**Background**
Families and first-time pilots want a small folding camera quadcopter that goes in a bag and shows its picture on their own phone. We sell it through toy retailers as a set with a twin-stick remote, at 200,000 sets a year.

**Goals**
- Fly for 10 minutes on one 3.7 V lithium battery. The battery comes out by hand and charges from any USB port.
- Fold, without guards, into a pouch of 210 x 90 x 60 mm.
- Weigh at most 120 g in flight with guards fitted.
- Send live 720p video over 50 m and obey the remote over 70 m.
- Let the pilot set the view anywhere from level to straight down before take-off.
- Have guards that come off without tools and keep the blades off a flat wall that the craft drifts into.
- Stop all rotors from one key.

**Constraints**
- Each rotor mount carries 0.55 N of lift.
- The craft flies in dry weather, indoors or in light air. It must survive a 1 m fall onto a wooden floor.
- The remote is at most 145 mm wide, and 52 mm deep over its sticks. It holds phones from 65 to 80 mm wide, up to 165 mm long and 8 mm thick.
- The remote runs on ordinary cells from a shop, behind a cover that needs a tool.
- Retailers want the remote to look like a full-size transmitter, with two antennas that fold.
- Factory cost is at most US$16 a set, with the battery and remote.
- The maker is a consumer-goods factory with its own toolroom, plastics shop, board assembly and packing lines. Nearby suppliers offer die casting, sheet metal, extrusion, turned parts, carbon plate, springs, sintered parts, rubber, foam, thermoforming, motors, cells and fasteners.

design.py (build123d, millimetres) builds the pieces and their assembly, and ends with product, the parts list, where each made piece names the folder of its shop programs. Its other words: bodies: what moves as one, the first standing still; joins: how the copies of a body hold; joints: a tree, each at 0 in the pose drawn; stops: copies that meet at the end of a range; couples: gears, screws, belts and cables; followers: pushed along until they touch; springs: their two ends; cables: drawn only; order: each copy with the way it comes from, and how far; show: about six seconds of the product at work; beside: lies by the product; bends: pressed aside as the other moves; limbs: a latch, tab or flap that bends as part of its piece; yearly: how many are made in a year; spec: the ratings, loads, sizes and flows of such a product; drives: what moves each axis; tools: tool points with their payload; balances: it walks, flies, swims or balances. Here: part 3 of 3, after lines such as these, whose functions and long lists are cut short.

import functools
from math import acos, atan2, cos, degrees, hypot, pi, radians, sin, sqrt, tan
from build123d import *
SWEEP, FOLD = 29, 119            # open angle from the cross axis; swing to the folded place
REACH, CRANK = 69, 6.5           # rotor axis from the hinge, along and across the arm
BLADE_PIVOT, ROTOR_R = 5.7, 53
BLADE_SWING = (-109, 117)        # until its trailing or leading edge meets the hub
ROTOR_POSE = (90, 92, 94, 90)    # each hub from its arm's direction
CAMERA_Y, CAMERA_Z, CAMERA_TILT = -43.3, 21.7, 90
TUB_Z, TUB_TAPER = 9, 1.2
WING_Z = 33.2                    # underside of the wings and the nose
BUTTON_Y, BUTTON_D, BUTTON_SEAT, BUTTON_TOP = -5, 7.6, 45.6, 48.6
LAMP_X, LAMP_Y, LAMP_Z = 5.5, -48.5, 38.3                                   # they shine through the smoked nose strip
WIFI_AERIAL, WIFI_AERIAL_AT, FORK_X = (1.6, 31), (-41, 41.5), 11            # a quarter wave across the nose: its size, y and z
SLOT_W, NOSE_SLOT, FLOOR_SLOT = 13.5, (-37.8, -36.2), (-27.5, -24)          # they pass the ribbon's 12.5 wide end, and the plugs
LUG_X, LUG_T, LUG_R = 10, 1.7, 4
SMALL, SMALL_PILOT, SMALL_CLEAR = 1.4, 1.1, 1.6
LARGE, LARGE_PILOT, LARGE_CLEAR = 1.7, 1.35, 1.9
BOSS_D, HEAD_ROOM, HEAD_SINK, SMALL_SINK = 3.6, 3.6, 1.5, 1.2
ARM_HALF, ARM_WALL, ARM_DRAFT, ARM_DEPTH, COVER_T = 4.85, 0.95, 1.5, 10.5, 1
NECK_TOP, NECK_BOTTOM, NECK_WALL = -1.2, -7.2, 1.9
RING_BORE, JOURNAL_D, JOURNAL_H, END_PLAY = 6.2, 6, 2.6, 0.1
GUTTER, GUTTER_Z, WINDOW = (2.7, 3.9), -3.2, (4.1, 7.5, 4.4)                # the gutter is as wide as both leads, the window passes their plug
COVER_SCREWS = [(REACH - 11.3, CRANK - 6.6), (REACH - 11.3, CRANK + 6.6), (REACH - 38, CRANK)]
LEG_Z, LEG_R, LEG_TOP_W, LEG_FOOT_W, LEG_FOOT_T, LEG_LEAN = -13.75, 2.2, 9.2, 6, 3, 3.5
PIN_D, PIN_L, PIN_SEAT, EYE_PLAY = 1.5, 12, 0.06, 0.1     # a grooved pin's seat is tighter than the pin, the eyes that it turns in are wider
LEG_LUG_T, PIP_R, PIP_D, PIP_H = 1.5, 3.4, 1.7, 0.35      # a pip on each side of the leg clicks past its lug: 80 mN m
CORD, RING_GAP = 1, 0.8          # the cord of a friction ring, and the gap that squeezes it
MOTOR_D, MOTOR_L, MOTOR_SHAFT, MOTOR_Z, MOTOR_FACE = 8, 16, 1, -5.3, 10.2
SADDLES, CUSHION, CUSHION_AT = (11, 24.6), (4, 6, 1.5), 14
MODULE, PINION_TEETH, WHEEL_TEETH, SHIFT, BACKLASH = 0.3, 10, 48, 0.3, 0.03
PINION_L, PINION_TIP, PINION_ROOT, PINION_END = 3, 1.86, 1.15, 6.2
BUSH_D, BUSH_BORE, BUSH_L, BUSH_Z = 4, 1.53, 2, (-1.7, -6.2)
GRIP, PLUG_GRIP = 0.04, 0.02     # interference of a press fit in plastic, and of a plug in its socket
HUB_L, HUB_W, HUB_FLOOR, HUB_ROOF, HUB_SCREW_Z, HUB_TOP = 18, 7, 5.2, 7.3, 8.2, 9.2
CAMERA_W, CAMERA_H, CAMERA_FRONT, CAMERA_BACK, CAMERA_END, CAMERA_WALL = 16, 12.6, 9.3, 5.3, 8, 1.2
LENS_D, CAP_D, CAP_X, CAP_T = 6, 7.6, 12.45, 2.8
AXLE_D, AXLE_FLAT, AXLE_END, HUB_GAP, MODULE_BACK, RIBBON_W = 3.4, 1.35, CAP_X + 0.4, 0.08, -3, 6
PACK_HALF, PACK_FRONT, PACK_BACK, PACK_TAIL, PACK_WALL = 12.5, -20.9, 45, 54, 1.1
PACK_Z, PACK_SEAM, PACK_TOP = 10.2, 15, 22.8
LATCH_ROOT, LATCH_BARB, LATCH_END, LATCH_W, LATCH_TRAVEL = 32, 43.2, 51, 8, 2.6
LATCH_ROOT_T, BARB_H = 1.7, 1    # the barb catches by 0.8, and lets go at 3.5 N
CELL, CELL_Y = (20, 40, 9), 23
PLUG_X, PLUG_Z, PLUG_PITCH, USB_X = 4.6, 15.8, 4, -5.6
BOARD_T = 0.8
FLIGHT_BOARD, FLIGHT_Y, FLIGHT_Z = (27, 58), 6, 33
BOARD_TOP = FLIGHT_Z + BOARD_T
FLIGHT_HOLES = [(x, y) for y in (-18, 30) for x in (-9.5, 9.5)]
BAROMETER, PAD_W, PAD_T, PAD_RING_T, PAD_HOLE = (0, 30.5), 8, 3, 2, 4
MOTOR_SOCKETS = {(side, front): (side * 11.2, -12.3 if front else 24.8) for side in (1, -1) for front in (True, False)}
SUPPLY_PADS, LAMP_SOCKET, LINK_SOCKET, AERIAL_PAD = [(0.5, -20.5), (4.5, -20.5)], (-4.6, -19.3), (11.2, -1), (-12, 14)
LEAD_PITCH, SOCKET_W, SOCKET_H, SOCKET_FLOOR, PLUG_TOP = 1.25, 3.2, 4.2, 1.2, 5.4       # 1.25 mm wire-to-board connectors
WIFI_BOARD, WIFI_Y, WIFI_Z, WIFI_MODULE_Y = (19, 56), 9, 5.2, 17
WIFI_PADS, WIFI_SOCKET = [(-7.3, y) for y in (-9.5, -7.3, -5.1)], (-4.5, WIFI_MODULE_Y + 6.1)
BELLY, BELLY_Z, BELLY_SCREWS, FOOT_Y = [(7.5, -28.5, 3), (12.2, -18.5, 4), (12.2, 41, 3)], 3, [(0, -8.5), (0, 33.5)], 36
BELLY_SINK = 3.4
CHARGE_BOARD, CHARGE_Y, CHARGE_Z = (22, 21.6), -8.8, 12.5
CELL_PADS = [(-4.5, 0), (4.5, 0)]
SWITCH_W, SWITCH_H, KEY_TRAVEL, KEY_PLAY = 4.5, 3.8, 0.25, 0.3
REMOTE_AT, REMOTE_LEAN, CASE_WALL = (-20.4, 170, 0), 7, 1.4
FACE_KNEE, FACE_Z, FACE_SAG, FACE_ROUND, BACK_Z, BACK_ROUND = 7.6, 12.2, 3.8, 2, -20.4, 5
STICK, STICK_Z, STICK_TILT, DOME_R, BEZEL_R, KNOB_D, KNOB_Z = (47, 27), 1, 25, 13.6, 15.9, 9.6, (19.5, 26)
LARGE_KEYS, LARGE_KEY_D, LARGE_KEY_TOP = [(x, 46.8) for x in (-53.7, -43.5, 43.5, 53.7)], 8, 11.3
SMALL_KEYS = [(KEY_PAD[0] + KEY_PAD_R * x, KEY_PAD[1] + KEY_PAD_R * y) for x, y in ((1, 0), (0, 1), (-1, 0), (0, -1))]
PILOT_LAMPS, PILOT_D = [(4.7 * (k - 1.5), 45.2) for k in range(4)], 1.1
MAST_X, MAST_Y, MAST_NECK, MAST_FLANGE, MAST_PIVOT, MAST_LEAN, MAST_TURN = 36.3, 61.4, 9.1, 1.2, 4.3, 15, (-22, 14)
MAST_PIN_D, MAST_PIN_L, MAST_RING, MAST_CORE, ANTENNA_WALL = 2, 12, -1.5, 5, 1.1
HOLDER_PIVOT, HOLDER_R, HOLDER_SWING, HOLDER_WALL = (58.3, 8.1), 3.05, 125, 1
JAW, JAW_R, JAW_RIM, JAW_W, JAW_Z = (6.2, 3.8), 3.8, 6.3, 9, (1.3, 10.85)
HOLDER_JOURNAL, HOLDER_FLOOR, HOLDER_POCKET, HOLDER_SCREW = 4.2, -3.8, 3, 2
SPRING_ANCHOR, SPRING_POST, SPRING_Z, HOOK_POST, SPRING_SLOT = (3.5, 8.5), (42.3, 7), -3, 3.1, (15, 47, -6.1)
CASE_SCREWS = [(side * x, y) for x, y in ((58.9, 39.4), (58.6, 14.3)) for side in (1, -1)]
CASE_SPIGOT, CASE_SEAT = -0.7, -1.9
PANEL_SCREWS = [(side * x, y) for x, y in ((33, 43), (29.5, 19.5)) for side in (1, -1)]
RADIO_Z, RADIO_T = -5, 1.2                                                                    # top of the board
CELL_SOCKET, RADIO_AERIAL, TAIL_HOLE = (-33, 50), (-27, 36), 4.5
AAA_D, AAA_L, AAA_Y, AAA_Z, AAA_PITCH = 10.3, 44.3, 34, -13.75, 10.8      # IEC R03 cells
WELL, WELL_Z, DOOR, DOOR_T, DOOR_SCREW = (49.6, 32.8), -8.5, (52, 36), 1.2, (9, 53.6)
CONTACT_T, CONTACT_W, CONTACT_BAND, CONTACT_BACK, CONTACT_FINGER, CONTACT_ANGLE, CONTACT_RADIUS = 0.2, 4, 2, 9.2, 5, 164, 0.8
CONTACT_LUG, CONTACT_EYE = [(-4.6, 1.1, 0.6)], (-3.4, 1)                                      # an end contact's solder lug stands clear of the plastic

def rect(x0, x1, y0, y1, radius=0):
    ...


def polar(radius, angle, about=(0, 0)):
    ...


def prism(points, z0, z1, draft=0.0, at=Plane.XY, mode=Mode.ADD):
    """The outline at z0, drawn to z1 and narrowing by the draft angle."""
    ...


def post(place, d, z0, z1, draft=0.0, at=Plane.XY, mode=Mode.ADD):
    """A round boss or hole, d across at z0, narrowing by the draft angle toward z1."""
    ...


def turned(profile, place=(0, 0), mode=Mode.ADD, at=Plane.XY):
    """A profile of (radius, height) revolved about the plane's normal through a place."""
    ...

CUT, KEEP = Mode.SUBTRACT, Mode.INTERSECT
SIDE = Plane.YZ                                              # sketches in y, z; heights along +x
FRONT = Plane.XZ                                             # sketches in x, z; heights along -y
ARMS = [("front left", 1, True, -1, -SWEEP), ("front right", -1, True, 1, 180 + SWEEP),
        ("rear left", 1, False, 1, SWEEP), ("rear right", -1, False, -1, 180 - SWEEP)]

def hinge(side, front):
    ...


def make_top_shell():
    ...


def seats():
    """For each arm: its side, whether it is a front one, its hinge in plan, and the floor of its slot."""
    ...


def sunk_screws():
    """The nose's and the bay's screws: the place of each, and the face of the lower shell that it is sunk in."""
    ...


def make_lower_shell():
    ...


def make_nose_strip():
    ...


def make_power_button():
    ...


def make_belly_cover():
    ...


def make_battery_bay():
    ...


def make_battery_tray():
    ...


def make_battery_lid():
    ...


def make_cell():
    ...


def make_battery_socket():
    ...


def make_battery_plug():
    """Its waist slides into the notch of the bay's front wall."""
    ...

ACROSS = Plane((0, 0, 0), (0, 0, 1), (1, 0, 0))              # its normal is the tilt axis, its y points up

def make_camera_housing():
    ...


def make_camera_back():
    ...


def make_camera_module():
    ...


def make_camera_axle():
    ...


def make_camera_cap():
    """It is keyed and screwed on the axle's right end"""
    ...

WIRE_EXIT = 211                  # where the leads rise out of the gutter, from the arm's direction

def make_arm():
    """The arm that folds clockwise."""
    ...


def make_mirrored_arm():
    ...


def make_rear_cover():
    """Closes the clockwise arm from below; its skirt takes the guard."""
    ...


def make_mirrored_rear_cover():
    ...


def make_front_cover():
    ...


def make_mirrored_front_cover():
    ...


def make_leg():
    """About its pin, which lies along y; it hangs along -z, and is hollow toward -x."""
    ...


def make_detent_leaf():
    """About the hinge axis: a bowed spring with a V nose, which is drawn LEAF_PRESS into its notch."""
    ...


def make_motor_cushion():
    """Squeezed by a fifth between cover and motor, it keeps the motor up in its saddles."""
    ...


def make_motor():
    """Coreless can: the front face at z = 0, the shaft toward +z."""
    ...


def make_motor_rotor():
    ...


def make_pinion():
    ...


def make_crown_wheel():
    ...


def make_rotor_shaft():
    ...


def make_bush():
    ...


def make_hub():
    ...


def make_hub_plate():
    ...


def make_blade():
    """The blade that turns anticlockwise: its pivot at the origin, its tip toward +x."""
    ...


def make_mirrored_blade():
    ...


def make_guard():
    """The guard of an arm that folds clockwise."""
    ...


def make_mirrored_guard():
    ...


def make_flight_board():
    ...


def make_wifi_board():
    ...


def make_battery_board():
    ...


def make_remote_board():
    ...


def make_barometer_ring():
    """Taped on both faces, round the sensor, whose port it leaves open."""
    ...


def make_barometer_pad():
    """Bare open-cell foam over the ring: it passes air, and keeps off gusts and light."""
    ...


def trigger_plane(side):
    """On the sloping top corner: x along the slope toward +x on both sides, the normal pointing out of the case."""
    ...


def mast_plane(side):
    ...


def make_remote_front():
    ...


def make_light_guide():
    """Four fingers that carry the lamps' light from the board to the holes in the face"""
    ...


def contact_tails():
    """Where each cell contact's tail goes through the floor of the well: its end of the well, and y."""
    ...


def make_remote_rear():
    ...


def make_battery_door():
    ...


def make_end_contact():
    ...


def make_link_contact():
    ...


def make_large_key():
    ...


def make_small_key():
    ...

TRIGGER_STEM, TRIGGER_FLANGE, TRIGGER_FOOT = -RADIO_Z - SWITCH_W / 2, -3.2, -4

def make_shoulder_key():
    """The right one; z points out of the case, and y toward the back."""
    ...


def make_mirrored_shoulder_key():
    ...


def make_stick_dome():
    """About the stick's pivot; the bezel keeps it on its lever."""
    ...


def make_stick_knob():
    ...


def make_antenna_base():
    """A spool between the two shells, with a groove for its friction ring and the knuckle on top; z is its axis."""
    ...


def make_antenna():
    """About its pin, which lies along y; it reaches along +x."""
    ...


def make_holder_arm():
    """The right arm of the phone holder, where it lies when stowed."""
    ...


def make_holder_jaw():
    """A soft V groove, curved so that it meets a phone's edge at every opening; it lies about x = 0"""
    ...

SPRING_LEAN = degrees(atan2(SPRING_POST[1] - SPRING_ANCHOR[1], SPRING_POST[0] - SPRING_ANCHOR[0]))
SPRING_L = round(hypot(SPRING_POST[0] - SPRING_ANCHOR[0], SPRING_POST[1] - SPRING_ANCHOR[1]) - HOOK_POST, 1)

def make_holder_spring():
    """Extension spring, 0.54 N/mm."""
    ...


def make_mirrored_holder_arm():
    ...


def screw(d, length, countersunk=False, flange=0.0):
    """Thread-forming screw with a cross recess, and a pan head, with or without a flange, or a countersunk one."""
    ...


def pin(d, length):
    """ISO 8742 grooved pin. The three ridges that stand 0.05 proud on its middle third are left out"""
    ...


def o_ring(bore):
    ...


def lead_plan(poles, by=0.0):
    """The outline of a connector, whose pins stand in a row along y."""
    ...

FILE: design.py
def lead_socket(poles):
    """A shroud with a keyway in one wall; its pins are left out"""
    with BuildPart() as socket:
        prism(lead_plan(poles), 0, SOCKET_H)
        prism(lead_plan(poles, 0.45), SOCKET_FLOOR, SOCKET_H, mode=CUT)
        prism(rect(0, SOCKET_W, -0.4, 0.4), SOCKET_FLOOR, SOCKET_H, mode=CUT)
    return socket.part


def lead_plug(poles):
    with BuildPart() as plug:
        prism(lead_plan(poles, 0.45 - PLUG_GRIP), SOCKET_FLOOR, SOCKET_H)
        prism(rect(0, SOCKET_W / 2 - 0.1, -0.3, 0.3), SOCKET_FLOOR + 0.3, SOCKET_H)
        prism(lead_plan(poles, 0.1), SOCKET_H, PLUG_TOP)
    return plug.part


def make_wifi_aerial():
    with BuildPart() as aerial:
        post((0, 0), WIFI_AERIAL[0], -WIFI_AERIAL[1] / 2, WIFI_AERIAL[1] / 2)
    return aerial.part


def make_lamp():
    with BuildPart() as lamp:
        turned([(0, 0), (1.9, 0), (1.9, 1), (1.5, 1), (1.5, 5.16, 1.4), (0, 5.16)])
        for x in (-1.25, 1.25):
            prism(rect(x - 0.25, x + 0.25, -0.25, 0.25), -4, 0)
    return lamp.part


def make_aaa_cell():
    with BuildPart() as cell:
        turned([(0, 0), (AAA_D / 2, 0, 0.4), (AAA_D / 2, AAA_L - 1.2, 0.4), (1.85, AAA_L - 1.2), (1.85, AAA_L), (0, AAA_L)])
    return cell.part


def make_switch():
    """Tact switch, standing on z = 0."""
    with BuildPart() as body:
        prism(rect(-SWITCH_W / 2, SWITCH_W / 2, -SWITCH_W / 2, SWITCH_W / 2), 0, 3)
        turned([(0, 1.6 - KEY_TRAVEL), (1.55, 1.6 - KEY_TRAVEL), (1.55, 2.2), (1.25, 2.2), (1.25, 3), (0, 3)], mode=CUT)
    return body.part


def make_switch_plunger():
    with BuildPart() as plunger:
        turned([(0, 1.6), (1.5, 1.6), (1.5, 2.2), (1.2, 2.2), (1.2, SWITCH_H), (0, SWITCH_H)])
    return plunger.part


def make_stick_unit():
    """Two-axis thumb stick, about its pivot."""
    with BuildPart() as unit:
        prism(rect(-7, 7, -7, 7, 1), RADIO_Z - STICK_Z, 3.5)
        prism(rect(-4.8, 4.8, 7, 9.5), RADIO_Z - STICK_Z, 3)
        prism(rect(-9.5, -7, -4.8, 4.8), RADIO_Z - STICK_Z, 3)
        prism(rect(-5.05, 5.05, -5.5, 5.5), -4.5, 2.7, mode=CUT)
        reach = 1.2 / cos(radians(STICK_TILT)) + 3.5 * tan(radians(STICK_TILT))
        prism(rect(-reach, reach, -reach, reach), 3.5, 2, STICK_TILT, mode=CUT)
        post((0, 0), 2.1, -6.5, 6.5, at=SIDE, mode=CUT)
    return unit.part


def make_stick_gimbal():
    with BuildPart() as gimbal:
        prism(rect(-5, 5, -2.8, 2.8), -1.3, 1.3)
        post((0, 0), 2, -6.4, 6.4, at=SIDE)
        prism(rect(-3, 3, -1.3, 1.3), -2, 2, mode=CUT)
        post((0, 0), 1.3, -3, 3, at=FRONT, mode=CUT)
    return gimbal.part


def make_stick_lever():
    with BuildPart() as lever:
        post((0, 0), 2.4, -1.5, 11.5)
        post((0, 0), 1.2, -2.7, 2.7, at=FRONT)
    return lever.part


# ---- Where things stand

def flip(x, y, z):
    """The place of a screw that is driven from below."""
    return Pos(x, y, z) * Rot(180, 0, 0)


def spot(place, x=0.0, y=0.0, z=0.0):
    return [round(v, 3) for v in (place * Pos(x, y, z)).position]


def way(place, x=0.0, y=0.0, z=0.0):
    return [round(v, 5) for v in (place * Pos(x, y, z)).position - place.position]


HANDS = [arm[3] for arm in ARMS]
ROOTS = [Pos(hinge(side, front)) * Rot(0, 0, angle) for _, side, front, _, angle in ARMS]
PODS = [root * Pos(REACH, hand * CRANK) for root, hand in zip(ROOTS, HANDS)]
MOTORS = [pod * Pos(-MOTOR_FACE, 0, MOTOR_Z) * Rot(0, 90, 0) for pod in PODS]
HUBS = [pod * Rot(0, 0, angle) for pod, angle in zip(PODS, ROTOR_POSE)]
BLADES = [[hub * Rot(0, 0, turn) * Pos(BLADE_PIVOT, 0, (HUB_FLOOR + HUB_ROOF) / 2) for turn in (0, 180)] for hub in HUBS]
LEGS = [pod * Pos(0, 0, LEG_Z) for pod in PODS[:2]]
LEAVES = [Pos(*place, seat) * Rot(0, 0, 90 - 90 * side) for side, _, place, seat in seats()]
CAMERA = Pos(0, CAMERA_Y, CAMERA_Z) * Rot(-90, 0, 0)
AXLE_ENDS = [CAMERA * ACROSS.location * Rot(0, turn, 0) for turn in (0, 180)]
LAMPS = [Pos(side * LAMP_X, LAMP_Y, LAMP_Z) * Rot(90, 0, 0) for side in (1, -1)]
REMOTE = Pos(REMOTE_AT) * Rot(90 - REMOTE_LEAN, 0, 0)
STICKS = [REMOTE * Pos(side * STICK[0], STICK[1], STICK_Z) * Rot(0, 0, 45 * (side - 1)) for side in (1, -1)]
TRIGGERS = [REMOTE * trigger_plane(side).location for side in (1, -1)]
SWITCHES = [Pos(0, BUTTON_Y, BOARD_TOP), *(REMOTE * Pos(*place, RADIO_Z) for place in LARGE_KEYS + SMALL_KEYS),
            *(trigger * Pos(0, TRIGGER_STEM, TRIGGER_FOOT - SWITCH_H) for trigger in TRIGGERS)]
MASTS = [REMOTE * mast_plane(side).location * Rot(0, 0, turn + 90 * (1 + side)) for side, turn in zip((1, -1), MAST_TURN)]
ANTENNAS = [mast * Pos(0, 0, MAST_PIVOT) * Rot(0, -90 - MAST_LEAN, 0) for mast in MASTS]
HOLDERS = [REMOTE * Pos(side * HOLDER_PIVOT[0], HOLDER_PIVOT[1]) for side in (1, -1)]
SPRINGS = [REMOTE * Plane((side * SPRING_ANCHOR[0], SPRING_ANCHOR[1], SPRING_Z), (0, 0, 1), (*polar(1, 90 - side * (90 - SPRING_LEAN)), 0)).location
           * Pos(0, 0, HOOK_POST / 2) for side in (1, -1)]
# The two-pole sockets: four motors, the lamps, and the remote's cells
SOCKETS = [*(Pos(*MOTOR_SOCKETS[side, front], BOARD_TOP) * Rot(0, 0, 0 if front else 180) for _, side, front, _, _ in ARMS),
           Pos(*LAMP_SOCKET, BOARD_TOP), REMOTE * flip(*CELL_SOCKET, RADIO_Z - RADIO_T)]
LINK = Pos(*LINK_SOCKET, BOARD_TOP)
CONTACTS = [REMOTE * Plane((end * WELL[0] / 2, y, WELL_Z), (0, 0, -1), (-end, 0, 0)).location for end, y in contact_tails()]
CELLS = [REMOTE * Pos(0, AAA_Y + k * AAA_PITCH, AAA_Z) * Rot(0, 90 if k else -90, 0) * Pos(0, 0, -AAA_L / 2) for k in (1, 0, -1)]

if __name__ == "__main__":
    arm, mirrored_arm, blade, mirrored_blade = make_arm(), make_mirrored_arm(), make_blade(), make_mirrored_blade()
    leg, leaf, bush, shaft, wheel = make_leg(), make_detent_leaf(), make_bush(), make_rotor_shaft(), make_crown_wheel()
    guard, mirrored_guard = make_guard(), make_mirrored_guard()
    motor, motor_rotor, pinion, hub, hub_plate = make_motor(), make_motor_rotor(), make_pinion(), make_hub(), make_hub_plate()
    cushion, lamp, switch, plunger = make_motor_cushion(), make_lamp(), make_switch(), make_switch_plunger()
    large_key, small_key, stick_unit, lever = make_large_key(), make_small_key(), make_stick_unit(), make_stick_lever()
    gimbal, jaw, spring, socket, plug = make_stick_gimbal(), make_holder_jaw(), make_holder_spring(), lead_socket(2), lead_plug(2)
    camera_ring, swivel_ring, holder_screw = o_ring(5), o_ring(MAST_NECK - 2 * RING_GAP), screw(HOLDER_SCREW, 8, flange=5.5)
    dome, knob, base, antenna = make_stick_dome(), make_stick_knob(), make_antenna_base(), make_antenna()
    end_contact, link_contact, aaa_cell = make_end_contact(), make_link_contact(), make_aaa_cell()
    small_screw, large_screw, leg_pin, antenna_pin = screw(SMALL, 4), screw(LARGE, 6), pin(PIN_D, PIN_L), pin(MAST_PIN_D, MAST_PIN_L)
    assembly = Compound(children=[
        Pos() * make_lower_shell(),  # Lower shell-1
        Pos() * make_top_shell(),  # Top shell-1
        Pos() * make_belly_cover(),  # Belly cover-1
        Pos() * make_battery_bay(),  # Battery bay-1
        Pos() * make_nose_strip(),  # Nose strip-1
        Pos(0, BUTTON_Y) * make_power_button(),  # Power button-1
        Pos(0, 0, FLIGHT_Z) * make_flight_board(),  # Flight board-1
        Pos(*BAROMETER, BOARD_TOP) * make_barometer_ring(),  # Barometer ring-1
        Pos(*BAROMETER, BOARD_TOP + PAD_RING_T) * make_barometer_pad(),  # Barometer pad-1
        *[place * socket for place in SOCKETS],  # Lead socket
        *[place * plug for place in SOCKETS],  # Lead plug
        LINK * lead_socket(3),  # Link socket-1
        LINK * lead_plug(3),  # Link plug-1
        Pos(0, *WIFI_AERIAL_AT) * Rot(0, 90, 0) * make_wifi_aerial(),  # Video aerial-1
        Pos(0, 0, WIFI_Z) * make_wifi_board(),  # Video board-1
        Pos(PLUG_X, PACK_FRONT, PLUG_Z) * make_battery_plug(),  # Battery plug-1
        *[place * lamp for place in LAMPS],  # Lamp
        *[place * leaf for place in LEAVES],  # Detent leaf
        Pos() * make_battery_tray(),  # Battery tray-1
        Pos() * make_battery_lid(),  # Battery lid-1
        Pos(0, CELL_Y, PACK_Z + PACK_WALL) * make_cell(),  # Pouch cell-1
        Pos(0, 0, CHARGE_Z) * make_battery_board(),  # Battery board-1
        Pos(PLUG_X, PACK_FRONT, PLUG_Z) * make_battery_socket(),  # Battery socket-1
        CAMERA * make_camera_housing(),  # Camera housing-1
        CAMERA * make_camera_back(),  # Camera back-1
        CAMERA * make_camera_module(),  # Camera module-1
        AXLE_ENDS[0] * make_camera_axle(),  # Camera axle-1
        AXLE_ENDS[1] * make_camera_cap(),  # Camera cap-1
        AXLE_ENDS[1] * Pos(0, 0, AXLE_END + 1) * small_screw,  # Axle screw-1
        *[place * Pos(0, 0, (LUG_X + LUG_T + CAP_X) / 2) * camera_ring for place in AXLE_ENDS],  # Friction ring
        *[ROOTS[k] * arm for k in (1, 2)],  # Arm
        *[ROOTS[k] * mirrored_arm for k in (0, 3)],  # Mirrored arm
        ROOTS[0] * make_mirrored_front_cover(),  # Front left cover-1
        ROOTS[1] * make_front_cover(),  # Front right cover-1
        ROOTS[2] * make_rear_cover(),  # Rear left cover-1
        ROOTS[3] * make_mirrored_rear_cover(),  # Rear right cover-1
        *[place * leg for place in LEGS],  # Leg

        *[place * Rot(90, 0, 0) * Pos(0, 0, -PIN_L / 2) * leg_pin for place in LEGS],  # Leg pin
        *[pod * Pos(-CUSHION_AT, 0, -ARM_DEPTH) * cushion for pod in PODS],  # Motor cushion
        *[place * motor for place in MOTORS],  # Motor
        *[place * motor_rotor for place in MOTORS],  # Motor rotor
        *[place * Pos(0, 0, MOTOR_FACE - PINION_END - PINION_L) * pinion for place in MOTORS],  # Pinion
        *[pod * Rot(0, 0, 180 / WHEEL_TEETH) * wheel for pod in PODS],  # Crown wheel
        *[pod * shaft for pod in PODS],  # Rotor shaft
        *[pod * Pos(0, 0, z) * bush for z in BUSH_Z for pod in PODS],  # Bush
        *[place * hub for place in HUBS],  # Hub
        *[place * hub_plate for place in HUBS],  # Hub plate
        *[place * blade for k in (1, 2) for place in BLADES[k]],  # Anticlockwise blade
        *[place * mirrored_blade for k in (0, 3) for place in BLADES[k]],  # Clockwise blade
        *[PODS[k] * guard for k in (1, 2)],  # Guard
        *[PODS[k] * mirrored_guard for k in (0, 3)],  # Mirrored guard
        *[place * Pos(0, 0, HUB_SCREW_Z) * small_screw for place in HUBS],  # Hub screw
        *[root * flip(u, hand * v, SMALL_SINK * (v == CRANK) - ARM_DEPTH - COVER_T) * small_screw for root, hand in zip(ROOTS, HANDS) for u, v in COVER_SCREWS],  # Cover screw
        *[Pos(*place, BOARD_TOP) * small_screw for place in FLIGHT_HOLES],  # Board screw
        *[root * flip(0, 0, NECK_BOTTOM - END_PLAY + JOURNAL_H - 1) * large_screw for root in ROOTS],  # Shell screw
        *[flip(*place, z + HEAD_SINK) * large_screw for place, z in sunk_screws()[:2]],  # Shell screw
        *[flip(*place, z + HEAD_SINK) * large_screw for place, z in sunk_screws()[2:]],  # Bay screw
        *[flip(*place, BELLY_SINK) * large_screw for place in BELLY_SCREWS],  # Belly screw
        *[place * switch for place in SWITCHES[:-2]],  # Switch
        *[place * plunger for place in SWITCHES[:-2]],  # Switch plunger
        *[place * switch for place in SWITCHES[-2:]],  # Shoulder switch
        *[place * plunger for place in SWITCHES[-2:]],  # Shoulder switch plunger
        REMOTE * make_remote_front(),  # Remote front-1
        REMOTE * make_remote_rear(),  # Remote rear-1
        REMOTE * Pos(0, PILOT_LAMPS[0][1]) * make_light_guide(),  # Light guide-1
        REMOTE * make_battery_door(),  # Battery door-1
        REMOTE * Pos(0, 0, RADIO_Z - RADIO_T) * make_remote_board(),  # Remote board-1
        *[REMOTE * Pos(place) * large_key for place in LARGE_KEYS],  # Large key
        *[REMOTE * Pos(place) * small_key for place in SMALL_KEYS],  # Small key
        TRIGGERS[0] * make_shoulder_key(),  # Right shoulder key-1
        TRIGGERS[1] * make_mirrored_shoulder_key(),  # Left shoulder key-1
        *[place * stick_unit for place in STICKS],  # Stick unit
        *[place * gimbal for place in STICKS],  # Stick gimbal
        *[place * lever for place in STICKS],  # Stick lever
        *[place * dome for place in STICKS],  # Stick dome
        *[place * knob for place in STICKS],  # Stick knob
        *[place * base for place in MASTS],  # Antenna base
        *[place * antenna for place in ANTENNAS],  # Antenna
        *[place * Rot(90, 0, 0) * Pos(0, 0, -MAST_PIN_L / 2) * antenna_pin for place in ANTENNAS],  # Antenna pin
        *[place * Pos(0, 0, MAST_RING) * swivel_ring for place in MASTS],  # Swivel ring
        REMOTE * make_holder_arm(),  # Right holder arm-1
        REMOTE * make_mirrored_holder_arm(),  # Left holder arm-1
        *[place * end_contact for place in CONTACTS[:2]],  # End contact
        *[place * link_contact for place in CONTACTS[2:]],  # Link contact
        *[place * aaa_cell for place in CELLS],  # AAA cell
        *[REMOTE * flip(*place, CASE_SEAT) * large_screw for place in CASE_SCREWS],  # Case screw
        *[REMOTE * flip(*place, RADIO_Z - RADIO_T) * large_screw for place in PANEL_SCREWS],  # Panel screw
        *[REMOTE * Pos(side * JAW[0], 0) * jaw for side in (1, -1)],  # Holder jaw
        *[place * spring for place in SPRINGS],  # Holder spring
        *[place * flip(0, 0, HOLDER_FLOOR - END_PLAY) * holder_screw for place in HOLDERS],  # Holder screw
        REMOTE * flip(*DOOR_SCREW, BACK_Z) * screw(LARGE, 6, countersunk=True),  # Door screw-1
    ])


# ---- The product

GREY, BLACK = "#c9c9c7 plastic", "#1b1b1d plastic"
UP, DOWN, FORWARD, AFT = [0, 0, 1], [0, 0, -1], [0, -1, 0], [0, 1, 0]
FACEWARD, BACKWARD = way(REMOTE, z=1), way(REMOTE, z=-1)
NAMES = [arm[0] for arm in ARMS]
ARM_COPIES = ["Mirrored arm-1", "Arm-1", "Arm-2", "Mirrored arm-2"]
GUARD_COPIES = ["Mirrored guard-1", "Guard-1", "Guard-2", "Mirrored guard-2"]
COVERS = [f"{name.capitalize()} cover-1" for name in NAMES]
BLADE_COPIES = [[f"{hand} blade-{n}" for n in pair] for hand, pair in
                (("Clockwise", (1, 2)), ("Anticlockwise", (1, 2)), ("Anticlockwise", (3, 4)), ("Clockwise", (3, 4)))]
KEYS = ["Power button-1", *(f"{size} key-{n}" for size in ("Large", "Small") for n in (1, 2, 3, 4)), "Right shoulder key-1", "Left shoulder key-1"]
KEY_NAMES = ["power button", "trim key", "flip key", "photo key", "power key", "speed key", "take-off key", "headless key", "return key", "stop key", "light key"]
KEY_UNITS = [[f"{kind}-{n}", f"{kind} plunger-{n}"] for kind, count in (("Switch", 9), ("Shoulder switch", 2)) for n in range(1, count + 1)]
CRAFT_SOCKETS = [*(f"Lead socket-{n}" for n in range(1, 6)), "Link socket-1"]
SIDES = ["right", "left"]
GEAR_RATIO = WHEEL_TEETH / PINION_TEETH
THRUST = 0.55                    # newtons that an arm is built for; a rotor gives 0.39 at 3.7 V, and 0.47 on a full cell
BLADES_STOWED = 90               # swung outward from a hub that stands across its arm


def copies(name, *numbers):
    return [f"{name}-{n}" for n in numbers]


def made(names, material, finish, **more):
    return {name: {"folder": name.lower().replace(" ", "_"), "material": material, "finish": finish, **more} for name in names}


def put(names, direction=None, travel=20, **more):
    step = {"put": [names] if isinstance(names, str) else names, **more}
    return {**step, "from": direction, "travel": travel} if direction else step


def group(name, *steps):
    return {"group": name, "steps": list(steps)}


def hinge_joint(name, on, place, axis, **more):
    return {"name": name, "type": "hinge", "on": on, "moves": name, "at": spot(place), "axis": axis, **more}


def lead(colour, d, *points):
    """A wire through (body, point) pairs."""
    places = [Vector(point) for _, point in points]
    heads = [(b - a).normalized() for a, b in zip(places, places[1:])]
    ways = [(a + b).normalized() for a, b in zip(heads[:1] + heads, heads + heads[-1:])]
    return {"d": d, "finish": colour + " plastic", "through": [[body, list(point), [round(v, 3) for v in w]] for (body, point), w in zip(points, ways)]}


def on(body, *points):
    return [(body, point) for point in points]


def contact_of(socket, pole):
    """Where a lead leaves a two-pole plug: pole 1 is plus."""
    return spot(socket, 0, -pole * LEAD_PITCH / 2, PLUG_TOP)


def stowed(k):
    """Both blades of a rotor, swung out past the pod."""
    return {f"{NAMES[k]} blade 1": -BLADES_STOWED, f"{NAMES[k]} blade 2": BLADES_STOWED}


bodies = {"frame": []}
joins, joints, stops, couples, drives, springs, followers, cables, arm_steps = [], [], [], [], [], [], [], [], []
limbs = [{"name": "latch", "of": "Battery lid-1", "box": [[-LATCH_W / 2 - 0.4, LATCH_ROOT, PACK_TOP - LATCH_ROOT_T - 0.2], [LATCH_W / 2 + 0.4, LATCH_END + 0.4, PACK_TOP + 2]],
          "at": [0, LATCH_ROOT, PACK_TOP - PACK_WALL / 2], "axis": [-1, 0, 0], "range": [0, 6.5]}]

for k, (name, side, front, hand, _) in enumerate(ARMS):
    n, root, pod, arm_copy, cover = k + 1, ROOTS[k], PODS[k], ARM_COPIES[k], COVERS[k]
    outward, screws = way(pod, x=1), copies("Cover screw", *range(3 * k + 1, 3 * k + 4))
    bodies[f"{name} arm"] = [arm_copy, cover, f"Motor-{n}", f"Motor cushion-{n}", GUARD_COPIES[k], *copies("Bush", n, n + 4), *screws]
    bodies[f"{name} rotor"] = [f"{piece}-{n}" for piece in ("Rotor shaft", "Crown wheel", "Hub", "Hub plate", "Hub screw")]
    bodies[f"{name} motor"] = [f"Motor rotor-{n}", f"Pinion-{n}"]
    # The motor lies tight in half-round saddles, where the screwed cover and its cushion clamp it
    joins += [[f"Bush-{n}", arm_copy, "press"], [f"Bush-{n + 4}", arm_copy, "press"], [f"Motor-{n}", arm_copy, "press"], [f"Motor cushion-{n}", cover, "glue"],
              [f"Pinion-{n}", f"Motor rotor-{n}", "press"], [f"Crown wheel-{n}", f"Rotor shaft-{n}", "press"],
              [f"Hub-{n}", f"Rotor shaft-{n}", "press"], [GUARD_COPIES[k], cover, "snap"]]
    # The leg is laid flat and the front rotor turned along its arm; the front arm folds first, then the rear one with its blades swung outward
    first = {f"{NAMES[k % 2]} leg": 90 + LEG_LEAN, f"{NAMES[k % 2]} rotor": 180 - ROTOR_POSE[k % 2]}
    if not front:
        first |= {f"{NAMES[k % 2]} arm": FOLD, f"{name} rotor": 90 - ROTOR_POSE[k], **stowed(k)}
    # The track bends the leaf 0.55 further between the two notches; the leaf stands still in the frame
    joints += [hinge_joint(f"{name} arm", "frame", root, [0, 0, -hand], range=[0, FOLD], after=first, lifted=True, holds_by=[f"Detent leaf-{n}", arm_copy]),
               hinge_joint(f"{name} rotor", f"{name} arm", pod, UP), hinge_joint(f"{name} motor", f"{name} arm", MOTORS[k], outward)]
    stops += [{"joint": f"{name} arm", "at": at, "between": [arm_copy, "Lower shell-1"]} for at in (0, FOLD)]
    couples.append({"follows": f"{name} motor", "drive": f"{name} rotor", "ratio": -GEAR_RATIO, "between": [f"Pinion-{n}", f"Crown wheel-{n}"]})
    # The motor has 0.55 mN m/A and 0.5 ohm, its leads, switch and cell 0.35 ohm more, and it drives through 48 : 10 at 85 %.
    # The rotor hovers at 7,300 rpm, 2.1 mN m and 0.95 A; 3.7 V gives 9,000 rpm, 3.2 mN m and 1.4 A: 3.5 W at the shaft, and 1.5 times the craft's weight
    drives.append({"joint": f"{name} rotor", "by": [f"Motor-{n}", f"Motor rotor-{n}"], "rated": 0.0023, "peak": 0.0032, "speed": 54000, "brake": False})
    for j, place in enumerate(BLADES[k]):
        bodies[f"{name} blade {j + 1}"] = [BLADE_COPIES[k][j]]
        joints.append(hinge_joint(f"{name} blade {j + 1}", f"{name} rotor", place, UP, range=sorted(hand * a for a in BLADE_SWING), holds_by="load"))
    cover_steps = [put(cover), put(f"Motor cushion-{n}", UP, 10)]
    if front:
        bodies[f"{name} leg"] = [f"Leg-{n}", f"Leg pin-{n}"]
        joins.append([f"Leg pin-{n}", f"Leg-{n}", "press"])
        joints.append(hinge_joint(f"{name} leg", f"{name} arm", LEGS[k], way(pod, y=1), range=[0, 90 + LEG_LEAN], lifted=True, holds_by=[f"Leg-{n}", cover]))
        stops += [{"joint": f"{name} leg", "at": at, "between": [f"Leg-{n}", cover]} for at in (0, 90 + LEG_LEAN)]
        cover_steps += [put(f"Leg-{n}", DOWN), put(f"Leg pin-{n}", way(pod, y=1), 25)]
        for j, out in enumerate((1, -1), 1):                   # each lug springs outward while the leg's pip passes it
            v, z = hand * CRANK + out * (LEG_TOP_W + LEG_LUG_T) / 2, -ARM_DEPTH - COVER_T - 0.05
            limbs.append({"name": (lug := f"{name} lug {j}"), "of": cover, "box": [[REACH - 3, v - 1, LEG_Z - PIP_R - 1], [REACH + 3, v + 1, z]],
                          "at": spot(root, REACH, v, z), "axis": way(root, x=out), "range": [0, 3]})
            followers.append({"joint": lug, "between": [lug, f"Leg-{n}"], "toward": -1})
    arm_steps.append(group(
        f"{name} arm", put(arm_copy), put(f"Bush-{n}", UP, 10), put(f"Bush-{n + 4}", DOWN, 10),
        group(f"{name} motor", put([f"Motor-{n}", f"Motor rotor-{n}"]), put(f"Pinion-{n}", outward, 10)), put(f"@{name} motor", DOWN),
        group(f"{name} shaft", put(f"Rotor shaft-{n}"), put(f"Crown wheel-{n}", UP)), put(f"@{name} shaft", DOWN),
        put(f"Hub-{n}", UP, 10), group(f"{name} cover", *cover_steps), put(f"@{name} cover", DOWN), put(screws, DOWN, 10),
        put(BLADE_COPIES[k], UP, 10), put(f"Hub plate-{n}", UP, 10), put(f"Hub screw-{n}", UP, 10)))
    # The crown stage reverses the sense: a clockwise rotor takes an anticlockwise motor (white and black leads), the others a clockwise one (red and blue).
    # The plug goes up through the window, and the pair of leads is pressed into the gutter. Its end moves 5.7 as the arm folds,
    # which a loop with 10 or more to spare takes up on the way to the socket
    for pole, colour in zip((1, -1), ("white", "black") if hand < 0 else ("red", "blue")):
        back, r = REACH - MOTOR_FACE - MOTOR_L, sum(GUTTER) / 2 - pole * 0.3
        inside = [(back, CRANK + pole * 2, -6.2), (back - 4, CRANK + pole * 2.3, -6.2), (COVER_SCREWS[2][0], CRANK + pole * 2.8, -5.5),
                  (20, CRANK + pole, -4.6), (9, CRANK + pole * 0.5 - 0.3, -4.6), (*polar(5.8, 40 + pole * 4), -3.6),
                  *((*polar(r, angle), GUTTER_Z + 0.4) for angle in (78, 108, 138, 168)), (*polar(r, WIRE_EXIT - 14), GUTTER_Z + 0.8), (*polar(r, WIRE_EXIT), NECK_TOP)]
        loop = ([(17, -19, 42.8), (13.5, -23, 43), (8.5, -22, 43.2), (7, -16.5, 43.4), (10, -13, 42.6)] if front else
                [(17.8, 29.5, 23.2), (15, 35.5, 26.5), (14.4, 37.5, 33), (13, 34, 40), (11.4, 27.6, 42.6)])
        cables.append(lead(colour, 0.6, *on(f"{name} arm", *(spot(root, u, hand * v, z) for u, v, z in inside)),
                           *on("frame", *((side * u, v, z - pole * 0.35) for u, v, z in loop), contact_of(SOCKETS[k], pole))))

bodies["camera"] = ["Camera housing-1", "Camera back-1", "Camera module-1", "Camera axle-1", "Camera cap-1", "Axle screw-1", *copies("Friction ring", 1, 2)]
# The pack is charged out of the craft: its USB socket is in its front face
bodies["battery"] = ["Battery tray-1", "Battery lid-1", "Pouch cell-1", "Battery board-1", "Battery socket-1"]
joints += [hinge_joint("camera", "frame", CAMERA, [1, 0, 0], range=[0, CAMERA_TILT], holds_by=["Friction ring-1", "Lower shell-1"]),
           {"name": "battery", "type": "slide", "on": "frame", "moves": "battery", "at": [0, CELL_Y, PACK_SEAM], "axis": AFT, "range": [0, 70],
            "comes_out": True, "lifted": True, "after": {"latch": 6}, "holds_by": ["Battery lid-1", "Top shell-1"]}]
stops += [{"joint": "camera", "at": at, "between": ["Camera housing-1", "Lower shell-1"]} for at in (0, CAMERA_TILT)]
stops.append({"joint": "battery", "at": 0, "between": ["Battery socket-1", "Battery plug-1"]})
# The cushions, the pouch cell and the barometer's ring stick by adhesive tape
joins += [["Camera axle-1", "Camera housing-1", "press"], ["Camera module-1", "Camera housing-1", "glue"], ["Light guide-1", "Remote front-1", "glue"],
          ["Battery lid-1", "Battery tray-1", "glue"], ["Pouch cell-1", "Battery tray-1", "glue"], ["Battery socket-1", "Battery board-1", "solder"],
          ["Barometer ring-1", "Flight board-1", "glue"], ["Barometer pad-1", "Barometer ring-1", "glue"],
          *([copy, "Lower shell-1", "glue"] for copy in ("Lamp-1", "Lamp-2", "Video aerial-1")),
          *([socket, "Flight board-1", "solder"] for socket in CRAFT_SOCKETS), ["Lead socket-6", "Remote board-1", "solder"],
          *([socket.replace("socket", "plug"), socket, "press"] for socket in (*CRAFT_SOCKETS, "Lead socket-6")),
          *([contact, "Remote rear-1", "snap"] for contact in copies("End contact", 1, 2) + copies("Link contact", 1, 2))]

# A key only stands on its switch's plunger, and has 0.3 of play above it; the two move as one
for k, (name, key_copy, unit, place) in enumerate(zip(KEY_NAMES, KEYS, KEY_UNITS, SWITCHES)):
    bodies[name] = [key_copy, unit[1]]
    joins.append([unit[0], "Remote board-1" if k else "Flight board-1", "solder"])
    joints.append({"name": name, "type": "slide", "on": "frame", "moves": name, "at": spot(place), "axis": way(place, z=-1), "range": [0, KEY_TRAVEL], "holds_by": unit})
    stops += [{"joint": name, "at": at, "between": unit} for at in (0, KEY_TRAVEL)]

for k, name in enumerate(SIDES):
    n, side, holder = k + 1, 1 - 2 * k, f"{name.capitalize()} holder arm-1"
    bodies[f"{name} gimbal"] = [f"Stick gimbal-{n}"]
    bodies[f"{name} stick"] = [f"Stick lever-{n}", f"Stick dome-{n}", f"Stick knob-{n}"]
    bodies[f"{name} antenna swivel"] = [f"Antenna base-{n}", f"Antenna pin-{n}", f"Swivel ring-{n}"]
    bodies[f"{name} antenna"] = [f"Antenna-{n}"]
    bodies[f"{name} holder"] = [holder, f"Holder jaw-{n}", f"Holder screw-{n}"]
    joins += [[f"Stick unit-{n}", "Remote board-1", "solder"], [f"Stick dome-{n}", f"Stick lever-{n}", "press"],
              [f"Stick knob-{n}", f"Stick dome-{n}", "glue"], [f"Antenna pin-{n}", f"Antenna base-{n}", "press"], [f"Holder jaw-{n}", holder, "glue"]]
    springs.append({"copy": f"Holder spring-{n}", "from": ["frame", spot(SPRINGS[k])], "to": [f"{name} holder", spot(SPRINGS[k], z=SPRING_L)]})
    joints += [hinge_joint(f"{name} gimbal", "frame", STICKS[k], way(STICKS[k], x=1), range=[-STICK_TILT, STICK_TILT], holds_by=[f"Stick unit-{n}", f"Stick gimbal-{n}"]),
               hinge_joint(f"{name} stick", f"{name} gimbal", STICKS[k], way(STICKS[k], y=1), range=[-STICK_TILT, STICK_TILT], holds_by=[f"Stick gimbal-{n}", f"Stick lever-{n}"]),
               hinge_joint(f"{name} antenna swivel", "frame", MASTS[k], way(MASTS[k], z=1), holds_by=[f"Swivel ring-{n}", "Remote rear-1"]),
               hinge_joint(f"{name} antenna", f"{name} antenna swivel", ANTENNAS[k], way(ANTENNAS[k], y=1), range=[0, 90 + MAST_LEAN],
                           holds_by=[f"Antenna pin-{n}", f"Antenna-{n}"]),
               hinge_joint(f"{name} holder", "frame", HOLDERS[k], way(REMOTE, z=side), range=[0, HOLDER_SWING], lifted=True)]
    stops += [{"joint": f"{name} antenna", "at": at, "between": [f"Antenna-{n}", f"Antenna base-{n}"]} for at in (0, 90 + MAST_LEAN)]
    stops += [{"joint": f"{name} holder", "at": at, "between": [holder, "Remote rear-1"]} for at in (0, HOLDER_SWING)]

# Rails: VBAT, 3.7 V from the pouch cell through its protection, the blade plug and 22 AWG leads: 3.3 A mean, 7.5 A at most.
#        VSW, 0.5 A from VBAT through a load switch, which the power button turns on and the controller holds on: all but the motors.
#        +3V0, 60 mA from the flight board's regulator: controller, inertial sensor, barometer, transceiver.
#        +4V from the video board's step-up converter, which holds it down to 2.5 V, and from it +3V3, 350 mA: Wi-Fi module. +2V8 and +1V2 from VSW: camera.
#        Remote: 4.5 V from three AAA cells, 30 mA, through a diode that blocks reversed cells and a load switch of the same kind on its power key,
#        and +3V0 from its regulator.
# Each motor (0.95 A hovering, 1.7 A at most) hangs between VBAT and its own 5.7 A transistor, Q1 to Q4, on two 30 AWG leads through the arm's ring.
# The controller reads a shunt under each transistor, and cuts a jammed motor at 3 A within 0.1 s.
# The two lamps hang on Q7. The video board takes VSW, ground and a serial line; the camera hangs on its ribbon.
# There are no brakes or encoders. The stop key cuts all four transistors over the radio link; pulling the battery isolates them.
# After 1 s without the remote's signal the controller lands the craft and cuts them by itself.
for colour, pole, (x, y) in zip(("red", "black"), (1, -1), SUPPLY_PADS):
    tail = PLUG_X - pole * PLUG_PITCH / 2
    cables.append(lead(colour, 1.3, *on("frame", (tail, PACK_FRONT - 4, PLUG_Z + 1.25), (tail, PACK_FRONT - 4.8, 24), (x, -26.5, BOARD_TOP),
                                        (x, -23.5, BOARD_TOP + 3.6), (x, y, BOARD_TOP))))
    cell_end = (CELL_PADS[pole < 0][0], CELL_Y - CELL[1] / 2, PACK_Z + 7)
    cables.append(lead(colour, 1, *on("battery", cell_end, (cell_end[0], cell_end[1] - 2.2, PACK_Z + 5.5), (*CELL_PADS[pole < 0], CHARGE_Z + BOARD_T))))
    # The remote's cell leads are 70 long, so that they are plugged in while the rear shell lies beside the front one
    run = ([(25.6, 46.5, -6.8), (28.5, 50, -8), (24, 54.5, -9.5), (0, 55, -9.5), (-24, 54.5, -13), (-31, 52.5, -15.5)] if pole > 0 else
           [(-25.6, 24.9, -6.8), (-29.5, 26, -10), (-38, 22, -15), (-46, 29, -16), (-45, 41, -16), (-36, 48, -15.5)])
    cables.append(lead(colour, 0.7, *on("frame", spot(CONTACTS[pole < 0], CONTACT_EYE[0], 0, CONTACT_T), *(spot(REMOTE, *point) for point in run), contact_of(SOCKETS[5], pole))))
    # The lamps are wired side by side, to one plug
    left, right = (spot(place, pole * 1.25, 0, -4) for place in LAMPS)
    cables.append(lead(colour, 0.5, *on("frame", left, (left[0] - 2, left[1] + 2.5 + pole * 0.5, LAMP_Z + pole * 0.5), (right[0] + 2, left[1] + 2.5 + pole * 0.5, LAMP_Z + pole * 0.5), right)))
    cables.append(lead(colour, 0.5, *on("frame", right, (right[0], -38, LAMP_Z), (right[0], -28, LAMP_Z + 3), (LAMP_SOCKET[0], LAMP_SOCKET[1] - 2.5, BOARD_TOP + 8.3 - pole * 0.3),
                                        contact_of(SOCKETS[4], pole))))
# The video board comes with its lead, whose plug goes up through the floor's slot
for k, (colour, pad) in enumerate(zip(("red", "black", "yellow"), WIFI_PADS)):
    x, y = -3.9 - 0.7 * k, LINK_SOCKET[1] + LEAD_PITCH * (k - 1)
    cables.append(lead(colour, 0.7, *on("frame", (*pad, WIFI_Z + BOARD_T), (pad[0] + k * 0.8, -14, 7.9), (x, -22.5, 7.6), (x, -25, TUB_Z + 1), (x, -25.5, 30),
                                        (x + 2.5, -24, BOARD_TOP + 5), (4 + 0.7 * k, -13, BOARD_TOP + 7), (9.5, y - 2.5, BOARD_TOP + 8.5), (LINK_SOCKET[0], y, BOARD_TOP + PLUG_TOP))))
# The aerials of craft and remote are quarter-wave wires, 31 long, whose far ends are free
cables.append(lead("grey", 0.7, *on("frame", (*AERIAL_PAD, BOARD_TOP), (AERIAL_PAD[0] + 0.5, AERIAL_PAD[1] - 3, BOARD_TOP + 5), (AERIAL_PAD[0] + 1, AERIAL_PAD[1] - 28, BOARD_TOP + 7))))
cables.append(lead("grey", 0.7, *on("frame", spot(REMOTE, *RADIO_AERIAL, RADIO_Z), spot(REMOTE, RADIO_AERIAL[0], RADIO_AERIAL[1] + 3, RADIO_Z + 6),
                                    spot(REMOTE, RADIO_AERIAL[0], RADIO_AERIAL[1] + 15, RADIO_Z + 9), spot(REMOTE, RADIO_AERIAL[0] + 12, RADIO_AERIAL[1] + 19, RADIO_Z + 9))))
# The Wi-Fi aerial stands in the nose, far from cell and boards; its coaxial lead comes down through the floor's slot, and plugs into the module's socket
cables.append(lead("grey", 0.8, *on("frame", (-WIFI_AERIAL[1] / 2, *WIFI_AERIAL_AT), (-18, -39, 41), (-14, -35, 39), (-7, -29, 34), (-6, -27, 14), (-5.9, -26.4, TUB_Z),
                                    (-7.5, -20, 7.7), (-9.3, -12, 7.7), (-9.3, 18, 7.7), (-7.5, WIFI_SOCKET[1] - 0.5, 8), (*WIFI_SOCKET, 8))))
# The camera's ribbon goes up through the nose into a loop that takes up the tilt, and down inside the hull to the video board
cables.append(lead("orange", 0.3, *on("camera", spot(CAMERA, 0, -4.2, MODULE_BACK), spot(CAMERA, 0, -4.2, CAMERA_END - 1), spot(CAMERA, 0, -5.5, CAMERA_END + 0.8)),
                   *on("frame", (0, -36.2, 31), (0, sum(NOSE_SLOT) / 2, WING_Z + 0.5), (0, -36.5, 38.5), (0, -33, 41), (0, -29.5, 38.5), (0, -28.8, 30), (0, -27.6, 14),
                       (0, -26.2, TUB_Z), (0, -23, 7), (0, WIFI_Y - WIFI_BOARD[1] / 2 + 1, WIFI_Z + BOARD_T + 0.3))))

REMOTE_STEPS = [
    put("Remote front-1"), put([*KEYS[1:9], "Light guide-1"], BACKWARD),
    group("remote board", put("Remote board-1"), put("Lead socket-6", BACKWARD, 10), *(put(unit, FACEWARD, 10) for unit in KEY_UNITS[1:]),
          *(put([f"Stick unit-{n}", f"Stick gimbal-{n}", f"Stick lever-{n}"], FACEWARD, 10) for n in (1, 2)), put(copies("Stick dome", 1, 2), FACEWARD)),
    put(KEYS[9:], BACKWARD), put("@remote board", BACKWARD, 40), put(copies("Panel screw", 1, 2, 3, 4), BACKWARD, 10),
    *(step for k, mast in enumerate(MASTS) for step in
      (group(f"{SIDES[k]} mast", put(f"Antenna base-{k + 1}"), put(f"Swivel ring-{k + 1}", way(mast, z=-1), 10)), put(f"@{SIDES[k]} mast", BACKWARD))),
    group("remote rear", put("Remote rear-1"), put(copies("End contact", 1, 2) + copies("Link contact", 1, 2), BACKWARD)),
    put("Lead plug-6", BACKWARD, 10), put("@remote rear", BACKWARD, 30), put(copies("Case screw", 1, 2, 3, 4), BACKWARD, 25),
    put(copies("Holder spring", 1, 2), FACEWARD),
    *(step for k, name in enumerate(SIDES) for step in
      (group(f"{name} holder", put(f"{name.capitalize()} holder arm-1"), put(f"Holder jaw-{k + 1}", way(REMOTE, y=1), 15)), put(f"@{name} holder", FACEWARD))),
    put(copies("Holder screw", 1, 2), BACKWARD, 25),
    put(copies("Stick knob", 1, 2), FACEWARD, 10),
    *(step for k, place in enumerate(ANTENNAS) for step in
      (put(f"Antenna-{k + 1}", way(place, x=1)), put(f"Antenna pin-{k + 1}", way(place, y=1)))),
    put(copies("AAA cell", 1, 2, 3), BACKWARD),
    put("Battery door-1", way(REMOTE, y=0.6, z=-0.8), turn={"at": spot(REMOTE, 0, AAA_Y - DOOR[1] / 2, BACK_Z), "axis": [-1, 0, 0], "angle": 15}),
    put("Door screw-1", BACKWARD, 10)]
ORDER = [
    put("Lower shell-1"),
    group("bay", put("Battery bay-1"), put("Battery plug-1", DOWN),
          group("flight board", put("Flight board-1"), put(["Switch-1", "Switch plunger-1"], UP, 10), put(CRAFT_SOCKETS, UP, 10),
                put("Barometer ring-1", UP, 10), put("Barometer pad-1", UP, 10)),
          put("@flight board", UP), put(copies("Board screw", 1, 2, 3, 4), UP, 10)),
    put("@bay", UP, 40), put(copies("Bay screw", 1, 2), DOWN, 10),
    group("camera", put("Camera housing-1"), put("Camera module-1", AFT), put("Camera back-1", AFT)), put("@camera", FORWARD, 30),
    group("axle", put("Camera axle-1"), put("Friction ring-1", [-1, 0, 0], 30)), put("@axle", [1, 0, 0], 35),
    group("cap", put("Camera cap-1"), put("Friction ring-2", [1, 0, 0], 10)), put("@cap", [-1, 0, 0]), put("Axle screw-1", [-1, 0, 0], 10),
    put(copies("Lamp", 1, 2), UP, 10), put("Video aerial-1", UP, 10), put("Video board-1", DOWN), put("Belly cover-1", DOWN), put(copies("Belly screw", 1, 2), DOWN, 10),
    put("Nose strip-1", UP, 10), put(copies("Detent leaf", 1, 2, 3, 4), UP, 30),
    *(step for k in (2, 3, 0, 1) for step in (arm_steps[k], put(f"@{NAMES[k]} arm", UP, 40))),
    put([socket.replace("socket", "plug") for socket in CRAFT_SOCKETS], UP, 10), put("Power button-1", UP), put("Top shell-1", UP, 40), put(copies("Shell screw", *range(1, 7)), DOWN, 10),
    group("battery", put("Battery tray-1"), group("battery board", put("Battery board-1"), put("Battery socket-1", UP, 10)),
          put("@battery board", UP), put("Pouch cell-1", UP), put("Battery lid-1", UP)),
    put("@battery", AFT, 75), *(put(GUARD_COPIES[k], way(pod, x=1), 25) for k, pod in enumerate(PODS)),
    group("remote", *REMOTE_STEPS), put("@remote", UP, 30)]


def rotors(turns):
    return {f"{name} rotor": hand * 360 * turns for name, hand in zip(NAMES, HANDS)}


def folded(front, share):
    return {f"{name} arm": FOLD * share for name in (NAMES[:2] if front else NAMES[2:])}


MOTOR = {"bought": "coreless DC motor 816, 3.7 V 4 W, 8 x 16, with leads", "material": "steel", "finish": "nickel"}
TACT_SWITCH = {"bought": "tact switch 4.5 x 4.5 x 3.8, 12 V 50 mA", "material": "PA6", "finish": BLACK}
SIDE_SWITCH = {**TACT_SWITCH, "bought": "right-angle tact switch 4.5 x 4.5 x 3.8, 2.6 N, 12 V 50 mA"}
THUMB_STICK = {"bought": "two-axis thumb stick, 2 x 10k potentiometers, spring centred", "material": "PA6", "finish": "steel"}

product = {
    "name": "Folding camera quadcopter with remote",
    "yearly": 200000,
    "pieces": {
        **made(["Lower shell", "Top shell", "Belly cover", "Battery bay", "Power button", "Battery tray", "Battery lid", "Camera housing", "Camera back",
                "Camera axle", "Camera cap", "Arm", "Mirrored arm", *(cover[:-2] for cover in COVERS), "Leg", "Hub plate", "Remote front", "Remote rear",
                "Battery door", "Antenna base", "Antenna", "Right holder arm", "Left holder arm"], "ABS", GREY),
        **made(["Large key", "Small key", "Right shoulder key", "Left shoulder key", "Stick dome", "Stick knob"], "ABS", BLACK),
        **made(["Anticlockwise blade", "Clockwise blade", "Guard", "Mirrored guard"], "PP", BLACK),
        **made(["Nose strip"], "PC", "smoked clear"),
        **made(["Light guide"], "PC", "clear"),
        **made(["Motor cushion"], "rubber", "black rubber"),
        **made(["Holder jaw"], "TPE", "black rubber"),
        **made(["Holder spring"], "spring steel", "steel"),
        **made(["Crown wheel"], "acetal (POM)", "white plastic"),
        **made(["Pinion"], "PA6", "orange plastic"),
        **made(["Hub"], "PA6", GREY),
        **made(["Rotor shaft"], "stainless steel 304", "stainless steel"),
        **made(["Bush"], "sintered bronze", "bronze"),
        **made(["Detent leaf"], "acetal (POM)", "black plastic", flexible=True),
        **made(["End contact", "Link contact"], "stainless spring steel 301", "nickel", flexible=True),
        **made(["Flight board", "Video board", "Battery board", "Remote board"], "FR4", "green"),
        **made(["Barometer ring", "Barometer pad"], "foam", "black foam"),
        "Motor": {**MOTOR, "grams": 2.9}, "Motor rotor": {**MOTOR, "grams": 0.7},
        "Switch": {**TACT_SWITCH, "grams": 0.12}, "Switch plunger": {**TACT_SWITCH, "grams": 0.02},
        "Shoulder switch": {**SIDE_SWITCH, "grams": 0.2}, "Shoulder switch plunger": {**SIDE_SWITCH, "grams": 0.02},
        "Stick unit": {**THUMB_STICK, "grams": 3.6}, "Stick gimbal": {**THUMB_STICK, "grams": 0.3}, "Stick lever": {**THUMB_STICK, "grams": 0.3},
        "Pouch cell": {"bought": "lithium polymer cell 902040, 3.7 V 700 mAh 25C", "material": "aluminium", "finish": "aluminium", "grams": 15.5},
        "Battery plug": {"bought": "two-pole blade plug, 4 mm pitch, 10 A", "material": "PA6", "finish": BLACK, "grams": 0.4},
        "Battery socket": {"bought": "two-pole blade socket, 4 mm pitch, 10 A", "material": "PA6", "finish": BLACK, "grams": 0.5},
        "Camera module": {"bought": "camera module 720p, 120 degree lens, 2.8 V, with 24-way ribbon 85 long, necked to 6 wide", "material": "PC", "finish": BLACK, "grams": 0.9},
        "Lamp": {"bought": "LED 3", "finish": "clear"},
        "Video aerial": {"bought": "2.4 GHz quarter-wave aerial, 31 long, on a 120 mm coaxial lead with W.FL (MHF III) plug", "material": "copper", "finish": "grey plastic", "grams": 0.3},
        **{f"{name} {part}": {"bought": f"keyed 1.25 mm wire-to-board {part}, {poles}-pole, 2 A", "material": "PA6", "finish": "white plastic", "grams": 0.025 * poles}
           for name, poles in (("Lead", 2), ("Link", 3)) for part in ("socket", "plug")},
        "Friction ring": {"bought": "ORING 5x1"}, "Swivel ring": {"bought": "ORING 7.5x1"},
        "AAA cell": {"bought": "CELL AAA", "grams": 11.5},
        "Leg pin": {"bought": "grooved pin ISO 8742, 1.5 x 12", "material": "steel", "finish": "steel", "grams": 0.17},
        "Antenna pin": {"bought": "grooved pin ISO 8742, 2 x 12", "material": "steel", "finish": "steel", "grams": 0.29},
        "Door screw": {"bought": "countersunk thread-forming screw 1.7 x 6", "material": "steel", "finish": "steel", "grams": 0.09,
                       "threads": [{"male": True, "d": LARGE, "pitch": -0.6, "from": [0, 0, -0.8], "to": [0, 0, -6]}]},
        "Holder screw": {"bought": "washer-head thread-forming screw 2 x 8", "material": "steel", "finish": "steel", "grams": 0.3,
                         "threads": [{"male": True, "d": HOLDER_SCREW, "pitch": -0.8, "from": [0, 0, 0], "to": [0, 0, -8]}]},
        **{f"{name} screw": {"bought": "TAPPING 1.4x4"} for name in ("Hub", "Cover", "Board", "Axle")},
        **{f"{name} screw": {"bought": "TAPPING 1.7x6"} for name in ("Shell", "Bay", "Belly", "Case", "Panel")}},

    "bodies": bodies, "joins": joins, "joints": joints, "stops": stops, "couples": couples, "drives": drives, "springs": springs, "cables": cables,
    "limbs": limbs, "followers": followers, "bends": [[f"Detent leaf-{n}", arm_copy] for n, arm_copy in enumerate(ARM_COPIES, 1)],
    "tools": [{"on": "Camera module-1", "at": spot(CAMERA, z=-CAMERA_FRONT), "payload_kg": 0}],
    "balances": True,
    "beside": ["Remote front-1", "Remote rear-1"],
    "order": ORDER,
    "show": [{"move": {"power button": KEY_TRAVEL, "take-off key": KEY_TRAVEL}, "seconds": 0.3},
             {"move": {"power button": 0, "take-off key": 0, "left stick": -22, **rotors(0.5)}, "seconds": 0.9},
             {"move": {"left stick": 0, "right gimbal": -22, "camera": CAMERA_TILT, **rotors(1.5)}, "seconds": 1.2, "steady": True},
             {"move": {"right gimbal": 0, "camera": 0, **{f"{name} rotor": hand * 720 + rest - pose for name, hand, rest, pose in zip(NAMES, HANDS, (180, 180, 90, 90), ROTOR_POSE)}},
              "seconds": 1},
             {"move": {"front left leg": 90 + LEG_LEAN, "front right leg": 90 + LEG_LEAN, **stowed(2), **stowed(3)}, "seconds": 0.4},
             {"move": folded(True, 1), "seconds": 0.9}, {"move": {**folded(False, 1), "right antenna": 90 + MAST_LEAN}, "seconds": 0.9}],
    # Mass: 98 g for the craft; the guards (10 g) and the remote with its cells (104 g) are estimates. Watts and hours are for flight without guards
    "spec": {"grams": 212, "volts": 3.7, "watts": 12.5, "run_hours": 0.17,
             "loads": [{"on": hub, "newtons": THRUST, "way": UP} for hub in copies("Hub", 1, 2, 3, 4)]},
}
